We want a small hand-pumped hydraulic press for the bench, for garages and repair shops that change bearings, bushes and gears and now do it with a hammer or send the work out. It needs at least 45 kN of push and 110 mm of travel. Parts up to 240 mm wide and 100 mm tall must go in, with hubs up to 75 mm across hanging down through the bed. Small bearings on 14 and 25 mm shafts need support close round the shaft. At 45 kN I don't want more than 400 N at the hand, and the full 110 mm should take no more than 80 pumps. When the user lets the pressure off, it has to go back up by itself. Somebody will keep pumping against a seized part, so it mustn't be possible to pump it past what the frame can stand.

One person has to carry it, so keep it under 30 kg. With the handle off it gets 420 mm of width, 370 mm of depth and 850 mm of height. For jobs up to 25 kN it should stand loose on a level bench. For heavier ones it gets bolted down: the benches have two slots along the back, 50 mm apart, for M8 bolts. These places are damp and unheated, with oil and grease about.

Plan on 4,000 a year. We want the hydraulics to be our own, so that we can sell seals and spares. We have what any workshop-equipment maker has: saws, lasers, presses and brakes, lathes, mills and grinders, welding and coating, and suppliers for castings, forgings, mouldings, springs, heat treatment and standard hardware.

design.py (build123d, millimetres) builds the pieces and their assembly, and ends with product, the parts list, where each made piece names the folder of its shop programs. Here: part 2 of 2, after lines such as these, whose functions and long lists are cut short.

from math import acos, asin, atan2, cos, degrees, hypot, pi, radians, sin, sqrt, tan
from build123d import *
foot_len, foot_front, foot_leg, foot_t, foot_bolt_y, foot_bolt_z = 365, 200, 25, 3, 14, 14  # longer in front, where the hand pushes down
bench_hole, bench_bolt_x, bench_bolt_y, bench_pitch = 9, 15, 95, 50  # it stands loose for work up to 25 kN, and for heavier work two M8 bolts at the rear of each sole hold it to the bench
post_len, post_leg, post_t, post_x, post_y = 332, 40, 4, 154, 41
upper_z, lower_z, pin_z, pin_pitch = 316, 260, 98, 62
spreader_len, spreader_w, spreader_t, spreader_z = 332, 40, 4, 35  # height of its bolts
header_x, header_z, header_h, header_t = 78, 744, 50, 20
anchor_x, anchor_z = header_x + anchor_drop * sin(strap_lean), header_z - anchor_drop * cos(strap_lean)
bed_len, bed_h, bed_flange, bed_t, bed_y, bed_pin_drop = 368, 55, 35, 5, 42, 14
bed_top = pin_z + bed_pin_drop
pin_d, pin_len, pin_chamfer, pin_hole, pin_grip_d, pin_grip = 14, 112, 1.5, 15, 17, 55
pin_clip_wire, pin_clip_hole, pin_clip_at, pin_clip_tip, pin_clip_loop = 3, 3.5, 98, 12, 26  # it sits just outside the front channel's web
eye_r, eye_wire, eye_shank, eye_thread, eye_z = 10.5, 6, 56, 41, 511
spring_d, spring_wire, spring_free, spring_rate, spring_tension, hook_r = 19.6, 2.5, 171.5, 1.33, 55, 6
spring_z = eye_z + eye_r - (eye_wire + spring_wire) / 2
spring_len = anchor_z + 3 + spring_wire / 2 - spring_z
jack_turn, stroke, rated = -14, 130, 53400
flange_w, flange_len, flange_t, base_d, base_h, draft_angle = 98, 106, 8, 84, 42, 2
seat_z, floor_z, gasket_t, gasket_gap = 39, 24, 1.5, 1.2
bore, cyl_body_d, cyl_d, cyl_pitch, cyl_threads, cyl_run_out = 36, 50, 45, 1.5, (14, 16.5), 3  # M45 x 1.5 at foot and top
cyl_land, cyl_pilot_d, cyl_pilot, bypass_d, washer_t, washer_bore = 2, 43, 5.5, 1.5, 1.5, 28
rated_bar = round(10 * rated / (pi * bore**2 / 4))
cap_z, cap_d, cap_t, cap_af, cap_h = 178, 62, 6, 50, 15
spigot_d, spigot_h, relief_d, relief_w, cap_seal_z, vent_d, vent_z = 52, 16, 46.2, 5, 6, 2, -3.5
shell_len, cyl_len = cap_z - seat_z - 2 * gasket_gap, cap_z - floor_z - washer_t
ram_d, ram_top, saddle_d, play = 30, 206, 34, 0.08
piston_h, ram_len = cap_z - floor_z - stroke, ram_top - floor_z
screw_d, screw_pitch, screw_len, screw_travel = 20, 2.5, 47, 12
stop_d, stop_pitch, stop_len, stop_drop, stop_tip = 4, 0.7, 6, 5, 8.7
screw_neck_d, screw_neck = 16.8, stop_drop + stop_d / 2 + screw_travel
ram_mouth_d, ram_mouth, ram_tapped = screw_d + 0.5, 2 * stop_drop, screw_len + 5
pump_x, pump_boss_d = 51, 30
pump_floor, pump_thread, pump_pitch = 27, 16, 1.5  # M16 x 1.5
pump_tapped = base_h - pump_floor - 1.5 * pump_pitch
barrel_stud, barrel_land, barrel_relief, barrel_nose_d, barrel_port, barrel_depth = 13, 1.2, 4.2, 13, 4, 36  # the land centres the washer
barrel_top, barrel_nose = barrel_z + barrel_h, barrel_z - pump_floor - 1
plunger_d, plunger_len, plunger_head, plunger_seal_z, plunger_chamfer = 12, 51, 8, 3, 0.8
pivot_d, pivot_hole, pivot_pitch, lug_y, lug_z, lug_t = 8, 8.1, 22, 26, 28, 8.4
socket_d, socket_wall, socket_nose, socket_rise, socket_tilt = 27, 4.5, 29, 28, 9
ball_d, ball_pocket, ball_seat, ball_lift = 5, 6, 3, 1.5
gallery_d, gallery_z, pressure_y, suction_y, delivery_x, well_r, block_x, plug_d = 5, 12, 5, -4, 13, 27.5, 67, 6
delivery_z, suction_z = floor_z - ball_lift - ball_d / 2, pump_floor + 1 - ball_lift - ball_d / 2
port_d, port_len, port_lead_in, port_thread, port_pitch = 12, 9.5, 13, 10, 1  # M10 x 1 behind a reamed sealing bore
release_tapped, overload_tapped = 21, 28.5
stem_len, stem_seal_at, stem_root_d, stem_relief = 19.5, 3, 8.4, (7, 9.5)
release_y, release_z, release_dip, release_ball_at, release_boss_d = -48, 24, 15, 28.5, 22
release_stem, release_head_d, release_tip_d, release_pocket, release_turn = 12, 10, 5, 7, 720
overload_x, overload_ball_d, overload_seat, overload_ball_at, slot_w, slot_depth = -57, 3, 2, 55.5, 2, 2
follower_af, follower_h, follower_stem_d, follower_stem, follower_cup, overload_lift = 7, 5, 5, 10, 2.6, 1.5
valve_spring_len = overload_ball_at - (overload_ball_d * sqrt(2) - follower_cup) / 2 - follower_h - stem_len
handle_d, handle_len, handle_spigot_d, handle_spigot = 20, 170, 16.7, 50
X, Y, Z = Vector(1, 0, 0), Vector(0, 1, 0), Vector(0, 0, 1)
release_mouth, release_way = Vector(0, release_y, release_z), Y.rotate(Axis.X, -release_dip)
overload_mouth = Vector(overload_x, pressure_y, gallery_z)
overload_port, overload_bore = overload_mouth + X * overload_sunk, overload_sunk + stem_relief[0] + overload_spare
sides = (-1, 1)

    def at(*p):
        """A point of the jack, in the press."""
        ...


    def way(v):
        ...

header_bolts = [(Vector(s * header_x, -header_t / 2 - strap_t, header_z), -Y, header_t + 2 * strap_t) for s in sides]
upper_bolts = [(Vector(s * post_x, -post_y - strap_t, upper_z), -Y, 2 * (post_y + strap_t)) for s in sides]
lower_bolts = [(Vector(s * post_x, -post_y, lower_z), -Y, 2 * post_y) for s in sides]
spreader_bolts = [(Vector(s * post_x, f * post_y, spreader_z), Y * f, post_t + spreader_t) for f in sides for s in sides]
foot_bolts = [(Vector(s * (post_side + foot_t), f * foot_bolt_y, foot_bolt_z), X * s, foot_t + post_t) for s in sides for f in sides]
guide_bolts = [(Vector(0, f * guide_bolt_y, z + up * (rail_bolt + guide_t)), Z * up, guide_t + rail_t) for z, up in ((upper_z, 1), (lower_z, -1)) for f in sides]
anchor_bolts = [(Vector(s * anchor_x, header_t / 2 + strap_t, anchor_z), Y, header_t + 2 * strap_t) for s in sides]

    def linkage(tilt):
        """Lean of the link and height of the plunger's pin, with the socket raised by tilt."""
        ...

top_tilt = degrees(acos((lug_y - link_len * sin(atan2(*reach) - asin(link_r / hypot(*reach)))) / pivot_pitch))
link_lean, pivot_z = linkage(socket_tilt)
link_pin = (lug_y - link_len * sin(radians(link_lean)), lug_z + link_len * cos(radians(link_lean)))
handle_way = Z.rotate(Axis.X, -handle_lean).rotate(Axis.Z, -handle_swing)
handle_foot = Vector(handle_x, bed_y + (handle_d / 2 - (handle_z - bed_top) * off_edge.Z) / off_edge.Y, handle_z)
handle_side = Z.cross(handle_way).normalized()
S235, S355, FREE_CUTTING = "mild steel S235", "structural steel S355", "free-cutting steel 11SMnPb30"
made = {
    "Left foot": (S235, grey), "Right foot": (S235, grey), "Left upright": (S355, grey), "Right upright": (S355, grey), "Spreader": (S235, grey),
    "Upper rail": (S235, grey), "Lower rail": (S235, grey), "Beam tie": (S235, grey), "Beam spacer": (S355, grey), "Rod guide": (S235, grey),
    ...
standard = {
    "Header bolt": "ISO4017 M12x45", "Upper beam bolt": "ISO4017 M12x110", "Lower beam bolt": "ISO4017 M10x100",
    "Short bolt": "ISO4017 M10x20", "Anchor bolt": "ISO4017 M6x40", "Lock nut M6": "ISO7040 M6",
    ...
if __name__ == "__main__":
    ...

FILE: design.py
    catalogue = {
        "Eye bolt": ("wire eye bolt M6 x 40", S235, "zinc steel"),
        "Pin clip": (f"spring clip, {pin_clip_wire} wire, for a {pin_d} pin", "spring steel", "zinc steel"),
        "Return spring": (f"extension spring {spring_wire} x {spring_d} x {spring_free}, {spring_rate} N/mm, initial tension {spring_tension} N, wire EN 10270-1 SH", "spring steel", "blackened steel"),
        "Socket pin": ("grooved clevis pin 8 x 19", "steel C45", "zinc steel"), "Link pin": ("grooved clevis pin 8 x 15", "steel C45", "zinc steel"),
        "Cross pin": ("slotted spring pin ISO 8752 3 x 22", "spring steel", "blackened steel"),
        "Bayonet pin": ("slotted spring pin ISO 8752 4 x 12", "spring steel", "blackened steel"),
        "Overload cap": ("ribbed sealing plug 12", "LDPE", "#8b8b83 plastic"),
        "Gallery plug": ("taper-thread socket plug M6 x 1", "steel C45", "zinc steel"),
        "Barrel washer": ("sealing washer DIN 7603 A 16 x 20", "copper", "copper"), "Fill plug": ("oil filler plug 8", "rubber NBR", "black rubber"),
        "Piston back-up ring": ("scarf-cut nylon back-up ring 36 x 31.3", "PA6", "white plastic"),
        "Plunger back-up ring": ("scarf-cut nylon back-up ring 12 x 8.8", "PA6", "white plastic"),
    }
    pieces = {name: {"folder": name.lower().replace(" ", "_"), "material": material, "finish": finish} for name, (material, finish) in made.items()}
    pieces |= {name: {"bought": part} for name, part in standard.items()}
    pieces |= {name: {"bought": part, "material": material, "finish": finish} for name, (part, material, finish) in catalogue.items()}
    for name in ("Piston back-up ring", "Plunger back-up ring"):
        pieces[name]["flexible"] = True

    def thread(male, d, pitch, start, end):
        return {"male": male, "d": d, "pitch": pitch, "from": (0, 0, start) if isinstance(start, (int, float)) else start, "to": (0, 0, end) if isinstance(end, (int, float)) else end}

    pieces["Eye bolt"]["threads"] = [thread(True, eye_wire, 1, eye_thread - eye_shank, -eye_shank)]
    pieces["Gallery plug"]["threads"] = [thread(True, plug_d, 1, 0, -plug_d)]
    pieces["Cylinder"]["threads"] = [thread(True, cyl_d, cyl_pitch, 0, cyl_threads[0]), thread(True, cyl_d, cyl_pitch, cyl_len - cyl_threads[1], cyl_len - cyl_pilot)]
    pieces["Cap"]["threads"] = [thread(False, cyl_d, cyl_pitch, -spigot_h, -relief_w)]
    pieces["Ram"]["threads"] = [thread(False, screw_d, screw_pitch, ram_len - ram_tapped, ram_len - ram_mouth),
                                thread(False, stop_d, stop_pitch, *[(0, d / 2, ram_len - stop_drop) for d in (ram_mouth_d, ram_d)])]
    pieces["Extension screw"]["threads"] = [thread(True, screw_d, screw_pitch, -screw_len, -screw_neck)]
    pieces["Pump barrel"]["threads"] = [thread(True, pump_thread, pump_pitch, -barrel_stud, -barrel_relief)]
    for name in ("Release screw", "Overload screw"):
        pieces[name]["threads"] = [thread(True, port_thread, port_pitch, stem_relief[1], stem_len)]
    pieces["Jack base"]["threads"] = [
        thread(False, cyl_d, cyl_pitch, floor_z + relief_w, seat_z),
        thread(False, pump_thread, pump_pitch, (pump_x, 0, base_h - pump_tapped), (pump_x, 0, base_h)),
        *[thread(False, port_thread, port_pitch, mouth + into * plain, mouth + into * tapped)
          for mouth, into, plain, tapped in ((release_mouth, release_way, port_len, release_tapped), (overload_mouth, X, overload_bore, overload_tapped))]]

    def copies(name, *numbers):
        return [f"{name}-{n}" for n in numbers]

    def put(names, source, travel):
        return {"put": names.split(", ") if isinstance(names, str) else names, "from": tuple(source), "travel": travel}

    def bolt_up(joints, name, d, first_bolt, first_nut, nut_name="Nut", washed=True):
        """Bolt, washer and nut for each joint."""
        return [step for k, (_, out, grip) in enumerate(joints) for step in (
            put(f"{name}-{first_bolt + k}", out, grip + 30), *[put(f"Washer M{d}-{first_nut + k}", -out, 20)] * washed, put(f"{nut_name} M{d}-{first_nut + k}", -out, 18))]

    def beam_steps(rail, ties):
        return [{"put": [f"{rail}-1"]}, put(copies("Beam tie", *ties) + copies("Beam spacer", *ties), Y, 30), put(f"{rail}-2", Y, 30)]

    reservoir, pump_room, under_piston = at(0, well_r, base_h + 10), at(pump_x, 0, base_h), at(0, -10, floor_z + 1)
    feet = ["Left foot-1", "Right foot-1"]
    pin_out = pin_len + bed_flange + 10
    jack_x, release_out = Vector(way(X)), Vector(way(-release_way))
    product = {
        "name": "Six-ton benchtop hydraulic press",
        "yearly": 4000,
        "pieces": pieces,
        "bodies": {
            "frame": ["Left foot-1"],
            "bed": ["Bed channel-1", "Bed channel-2", "Bed tie-1", "Bed tie-2"],
            "left pin": ["Bed pin-1"], "right pin": ["Bed pin-2"], "handle": ["Handle-1", "Bayonet pin-1"],
            "screw": ["Extension screw-1"],
            "ram": ["Ram-1", "Stop screw-1", "Piston seal-1", "Piston back-up ring-1"],
            "jack": ["Jack base-1", "Jack plate-1", "Press rod-1", "Eye bolt-1", "Eye bolt-2", "Nut M6-1", "Nut M6-2", "Cylinder washer-1", "Cylinder-1",
                     "Lower gasket-1", "Reservoir-1", "Fill plug-1", "Upper gasket-1", "Cap-1", "Cap seal-1", "Barrel washer-1", "Pump barrel-1", "Link pin-1", "E-clip-3",
                     "Overload screw-1", "Overload cap-1", "Overload spring-1", "Stem seal-2", "Gallery plug-1", "Gallery plug-2"],
            "plunger": ["Plunger-1", "Plunger seal-1", "Plunger back-up ring-1"],
            "socket": ["Socket yoke-1", "Socket-1", "Socket pin-1", "Socket pin-2", "E-clip-1", "E-clip-2"],
            "link": ["Link-1"],
            "release": ["Release screw-1", "Cross pin-1", "Stem seal-1"],
            "suction ball": ["Valve ball-1"], "delivery ball": ["Valve ball-2"], "release ball": ["Valve ball-3"],
            "overload valve": ["Overload ball-1", "Follower-1"],
        },
        "joins": [
            # MIG fillet welds; the rod's shoulder bears on the plate, so the pressing force passes its weld by
            *[[f"{rail}-{n}", tie, "weld"] for rail, ties in (("Upper rail", (1, 2)), ("Lower rail", (3, 4))) for n in (1, 2)
              for tie in copies("Beam tie", *ties) + copies("Beam spacer", *ties)],
            *[[channel, tie, "weld"] for channel in copies("Bed channel", 1, 2) for tie in copies("Bed tie", 1, 2)],
            ["Jack ring-1", "Header-1", "weld"], ["Press rod-1", "Jack plate-1", "weld"], ["Socket-1", "Socket yoke-1", "weld"],
            ["Jack base-1", "Jack plate-1", "rests"],  # the springs also squeeze it between plate and header
            ["Cross pin-1", "Release screw-1", "press"], ["Bayonet pin-1", "Handle-1", "press"], ["Overload cap-1", "Jack base-1", "press"],
            ["Fill plug-1", "Reservoir-1", "snap"],
        ],
        "joints": [
            # The screw turns in the ram, and the springs hold its saddle in the ring; the stop screw is fitted with thread lock
            {"name": "extension", "type": "hinge", "on": "frame", "moves": "screw", "at": at(0, 0, ram_top), "axis": Z, "range": [0, 360 * screw_travel / screw_pitch]},
            {"name": "take-up", "type": "slide", "on": "frame", "moves": "ram", "at": at(0, 0, ram_top), "axis": -Z, "range": [0, screw_travel]},
            {"name": "stroke", "type": "slide", "on": "ram", "moves": "jack", "at": at(0, 0, cap_z), "axis": -Z, "range": [0, stroke]},
            {"name": "plunger", "type": "slide", "on": "jack", "moves": "plunger", "at": at(pump_x, 0, barrel_top), "axis": Z,
             "range": [linkage(0)[1] - pivot_z, linkage(top_tilt)[1] - pivot_z]},
            {"name": "pump", "type": "hinge", "on": "plunger", "moves": "socket", "at": at(pump_x, 0, pivot_z), "axis": -jack_x,
             "range": [-socket_tilt, top_tilt - socket_tilt], "holds_by": ["Plunger seal-1", "Pump barrel-1"]},
            {"name": "link", "type": "hinge", "on": "jack", "moves": "link", "at": at(pump_x, lug_y, lug_z), "axis": jack_x,
             "range": [linkage(0)[0] - link_lean, linkage(top_tilt)[0] - link_lean]},
            {"name": "release", "type": "screw", "on": "jack", "moves": "release", "at": at(*release_mouth), "axis": release_out, "pitch": port_pitch,
             "range": [0, 360 * (stem_len - port_len + 1) / port_pitch], "comes_out": True},
            {"name": "release ball", "type": "slide", "on": "jack", "moves": "release ball", "at": at(*(release_mouth + release_way * release_ball_at)), "axis": release_out,
             "range": [0, port_pitch * release_turn / 360], "after": {"release": release_turn}, "holds_by": "load"},
            {"name": "suction", "type": "slide", "on": "jack", "moves": "suction ball", "at": at(pump_x, suction_y, suction_z), "axis": Z, "range": [0, ball_lift], "holds_by": "load"},
            {"name": "delivery", "type": "slide", "on": "jack", "moves": "delivery ball", "at": at(delivery_x, pressure_y, delivery_z), "axis": Z, "range": [0, ball_lift], "holds_by": "load"},
            {"name": "overload", "type": "slide", "on": "jack", "moves": "overload valve", "at": at(*(overload_port + X * overload_ball_at)), "axis": -jack_x, "range": [0, overload_lift], "holds_by": "load"},
            # In use the handle carries its extension and sits in the socket or on the release screw
            {"name": "handle", "type": "slide", "on": "frame", "moves": "handle", "at": handle_foot, "axis": handle_way, "range": [0, 2 * handle_len], "loose": True},
            # In use each bed pin carries its clip, which comes off before the pin is drawn
            *[{"name": name, "type": "slide", "on": "frame", "moves": name, "at": (s * post_x, 0, pin_z), "axis": Y, "range": [0, pin_out], "loose": True}
              for name, s in (("left pin", -1), ("right pin", 1))],
            # The bed is lifted by hand, has no guide along x, and stays only where its pins go in, at 0 and 62
            {"name": "bed", "type": "slide", "on": "frame", "moves": "bed", "at": (0, 0, pin_z), "axis": Z, "range": [spreader_z + 10 - bed_top + bed_h, lower_z - 10 - bed_top],
             "after": {"left pin": pin_out, "right pin": pin_out, "handle": 2 * handle_len}, "holds_by": ["Bed pin-1", "Bed channel-2"]},
        ],
        "loops": [{"between": ["socket", "link"], "at": at(pump_x, *link_pin), "axis": jack_x}],
        "couples": [{"follows": "take-up", "drive": "extension", "ratio": screw_pitch / 360, "between": ["Ram-1", "Extension screw-1"]}],
        "stops": [
            {"joint": "take-up", "at": 0, "between": ["Ram-1", "Extension screw-1"]}, {"joint": "take-up", "at": screw_travel, "between": ["Stop screw-1", "Extension screw-1"]},
            {"joint": "stroke", "at": 0, "between": ["Ram-1", "Jack base-1"]}, {"joint": "stroke", "at": stroke, "between": ["Ram-1", "Cap-1"]},
            {"joint": "pump", "at": -socket_tilt, "between": ["Socket yoke-1", "Pump barrel-1"]}, {"joint": "pump", "at": top_tilt - socket_tilt, "between": ["Link-1", "Pump barrel-1"]},
        ],
        "springs": [
            *[{"copy": f"Return spring-{n}", "from": ["frame", (s * anchor_x, 0, spring_z + spring_len)], "to": ["jack", (s * anchor_x, 0, spring_z)]} for n, s in enumerate(sides, 1)],
            {"copy": "Overload spring-1", "from": ["jack", at(*(overload_port + X * stem_len))],
             "to": ["overload valve", at(*(overload_port + X * (stem_len + valve_spring_len)))]},
        ],
        "fills": [{"in": "Reservoir-1", "of": "mineral oil", "litres": 0.17}],
        "spec": {
            "size": [bed_len, foot_len, header_z + header_h / 2], "grams": 26400, "mates": [[foot, f"holes {bench_pitch}"] for foot in feet],
            "work": [{"drive": "stroke", "by": "fluid", "out": "stroke", "travel": stroke, "newtons": rated, "rated": 1.1 * rated}],
            "loads": [
                {"joint": "stroke", "newtons": rated},  # it runs from the rod's tip through work, bed, pins, posts and straps to the header
                {"in": "Cylinder-1", "bar": rated_bar}, {"in": "Pump barrel-1", "bar": rated_bar},
                # The handle brings this into both ends of the socket
                {"joint": "pump", "newton_metres": rated * (plunger_d / bore) ** 2 * pivot_pitch / 1000}],
            "flows": [
                {"of": "oil", "bar": 1, "in": reservoir, "out": pump_room, "open": {"suction": ball_lift}, "shut": {"suction": 0}, "bore": 1},
                {"of": "oil", "bar": rated_bar, "in": pump_room, "out": under_piston, "open": {"delivery": ball_lift}, "shut": {"delivery": 0}, "bore": 1},
                {"of": "oil", "bar": rated_bar, "in": under_piston, "out": reservoir, "open": {"release": release_turn, "release ball": 1.5}, "shut": {"release": 0}, "bore": 1},
                {"of": "oil", "bar": 1.1 * rated_bar, "in": pump_room, "out": reservoir, "open": {"overload": overload_lift}, "shut": {"overload": 0}, "bore": 0.5}],
        },
        "beside": ["Handle extension-1", "Arbor plate-1", "Arbor plate-2", "Pin clip-1", "Pin clip-2"],
        "order": [
            {"group": "upper beam", "steps": [*beam_steps("Upper rail", (1, 2)), put("Rod guide-1", Z, 15), *bolt_up(guide_bolts[:2], "Short bolt", 10, 9, 11, washed=False)]},
            {"group": "lower beam", "steps": [*beam_steps("Lower rail", (3, 4)), put("Rod guide-2", -Z, 15), *bolt_up(guide_bolts[2:], "Short bolt", 10, 11, 13, washed=False)]},
            {"group": "bed", "steps": [{"put": ["Bed channel-1"]}, put("Bed tie-1, Bed tie-2", Y, 30), put("Bed channel-2", Y, 30)]},
            {"group": "header", "steps": [{"put": ["Header-1"]}, put("Jack ring-1", -Z, 20)]},
            {"group": "plate", "steps": [{"put": ["Jack plate-1"]}, put("Press rod-1", -Z, 20)]},
            {"group": "socket", "steps": [{"put": ["Socket yoke-1"]}, put("Socket-1", Z, 20)]},
            {"group": "ram", "steps": [{"put": ["Ram-1"]}, put("Piston back-up ring-1", -Z, 20), put("Piston seal-1", -Z, 20)]},
            {"group": "cap", "steps": [{"put": ["Cap-1"]}, put("Cap seal-1", Z, 15), put("Upper gasket-1", -Z, 20)]},
            {"group": "plunger", "steps": [{"put": ["Plunger-1"]}, put("Plunger back-up ring-1", -Z, 15), put("Plunger seal-1", -Z, 15)]},
            {"group": "release", "steps": [{"put": ["Release screw-1"]}, put("Cross pin-1", jack_x, 25), put("Stem seal-1", -release_out, 25)]},
            {"group": "overload screw", "steps": [{"put": ["Overload screw-1"]}, put("Stem seal-2", jack_x, 20)]},
            {"group": "handle", "steps": [{"put": ["Handle-1"]}, put("Bayonet pin-1", handle_side, 15)]},
            {"group": "jack", "steps": [
                {"put": ["Jack base-1"]}, put("Gallery plug-1, Gallery plug-2", jack_x, 15), put("Valve ball-1, Valve ball-2", Z, 30),
                put("Valve ball-3", release_out, 35), put("@release", release_out, 30),
                put("Overload ball-1", -jack_x, 70), put("Follower-1", -jack_x, 70), put("Overload spring-1", -jack_x, 60), put("@overload screw", -jack_x, 30),
                put("Barrel washer-1", Z, 10), put("Pump barrel-1", Z, 25), put("Cylinder washer-1", Z, 25), put("Cylinder-1", Z, 25), put("@ram", Z, 160),
                put("Lower gasket-1", Z, 175), put("Reservoir-1", Z, 175), put("@cap", Z, 50), put("Extension screw-1", Z, ram_tapped), put("Stop screw-1", way(Y), 10), put("@plunger", Z, 40),
                put("Link-1", way(Y), 30), put("Link pin-1", jack_x, 25), put("@socket", Z, 30), put("Socket pin-1, Socket pin-2", jack_x, 25),
                *[put(clip, Z, 8) for clip in copies("E-clip", 1, 2, 3)], put("Fill plug-1", way(Y), 10), put("Overload cap-1", -jack_x, 10)]},
            {"put": feet},
            put(copies("Left upright", 1, 2) + copies("Right upright", 1, 2), Z, 30),
            *bolt_up(foot_bolts, "Short bolt", 10, 5, 5),
            put("Spreader-1, Spreader-2", Z, 330), *bolt_up(spreader_bolts, "Short bolt", 10, 1, 1),
            put("@bed", Z, 290), put("Bed pin-1, Bed pin-2", Y, pin_out),
            put("@lower beam", Z, 100), *bolt_up(lower_bolts, "Lower beam bolt", 10, 1, 9),
            put("@upper beam", Z, 40), put("@plate", Z, 130), put("Eye bolt-1, Eye bolt-2", Z, 45), put("Nut M6-1, Nut M6-2", -Z, 40), put("@jack", Z, 20),
            put("Strap-1, Strap-2", -Y, 40), put("Strap-3, Strap-4", Y, 40), *bolt_up(upper_bolts, "Upper beam bolt", 12, 1, 3),
            put("@header", Z, 60), *bolt_up(header_bolts, "Header bolt", 12, 1, 1), *bolt_up(anchor_bolts, "Anchor bolt", 6, 1, 1, "Lock nut"),
            put("Return spring-1", -X, 80), put("Return spring-2", X, 80),  # hooked on with the eyes slack, which their nuts then draw down
            put("Handle extension-1", Z, 5), put("Arbor plate-1, Arbor plate-2", Z, 5), put("Pin clip-1, Pin clip-2", Z, 5), put("@handle", handle_way, 170),
        ],
        "show": [
            *[move for k in (1, 2, 3) for move in (
                {"move": {"pump": top_tilt - socket_tilt}, "seconds": 0.5}, {"move": {"pump": -socket_tilt, "stroke": 35 * k}, "seconds": 0.7})],
            {"move": {"release": 360, "pump": 0}, "seconds": 0.7}, {"move": {"stroke": 0}, "seconds": 1.4}, {"move": {"release": 0}, "seconds": 0.5},
        ],
    }
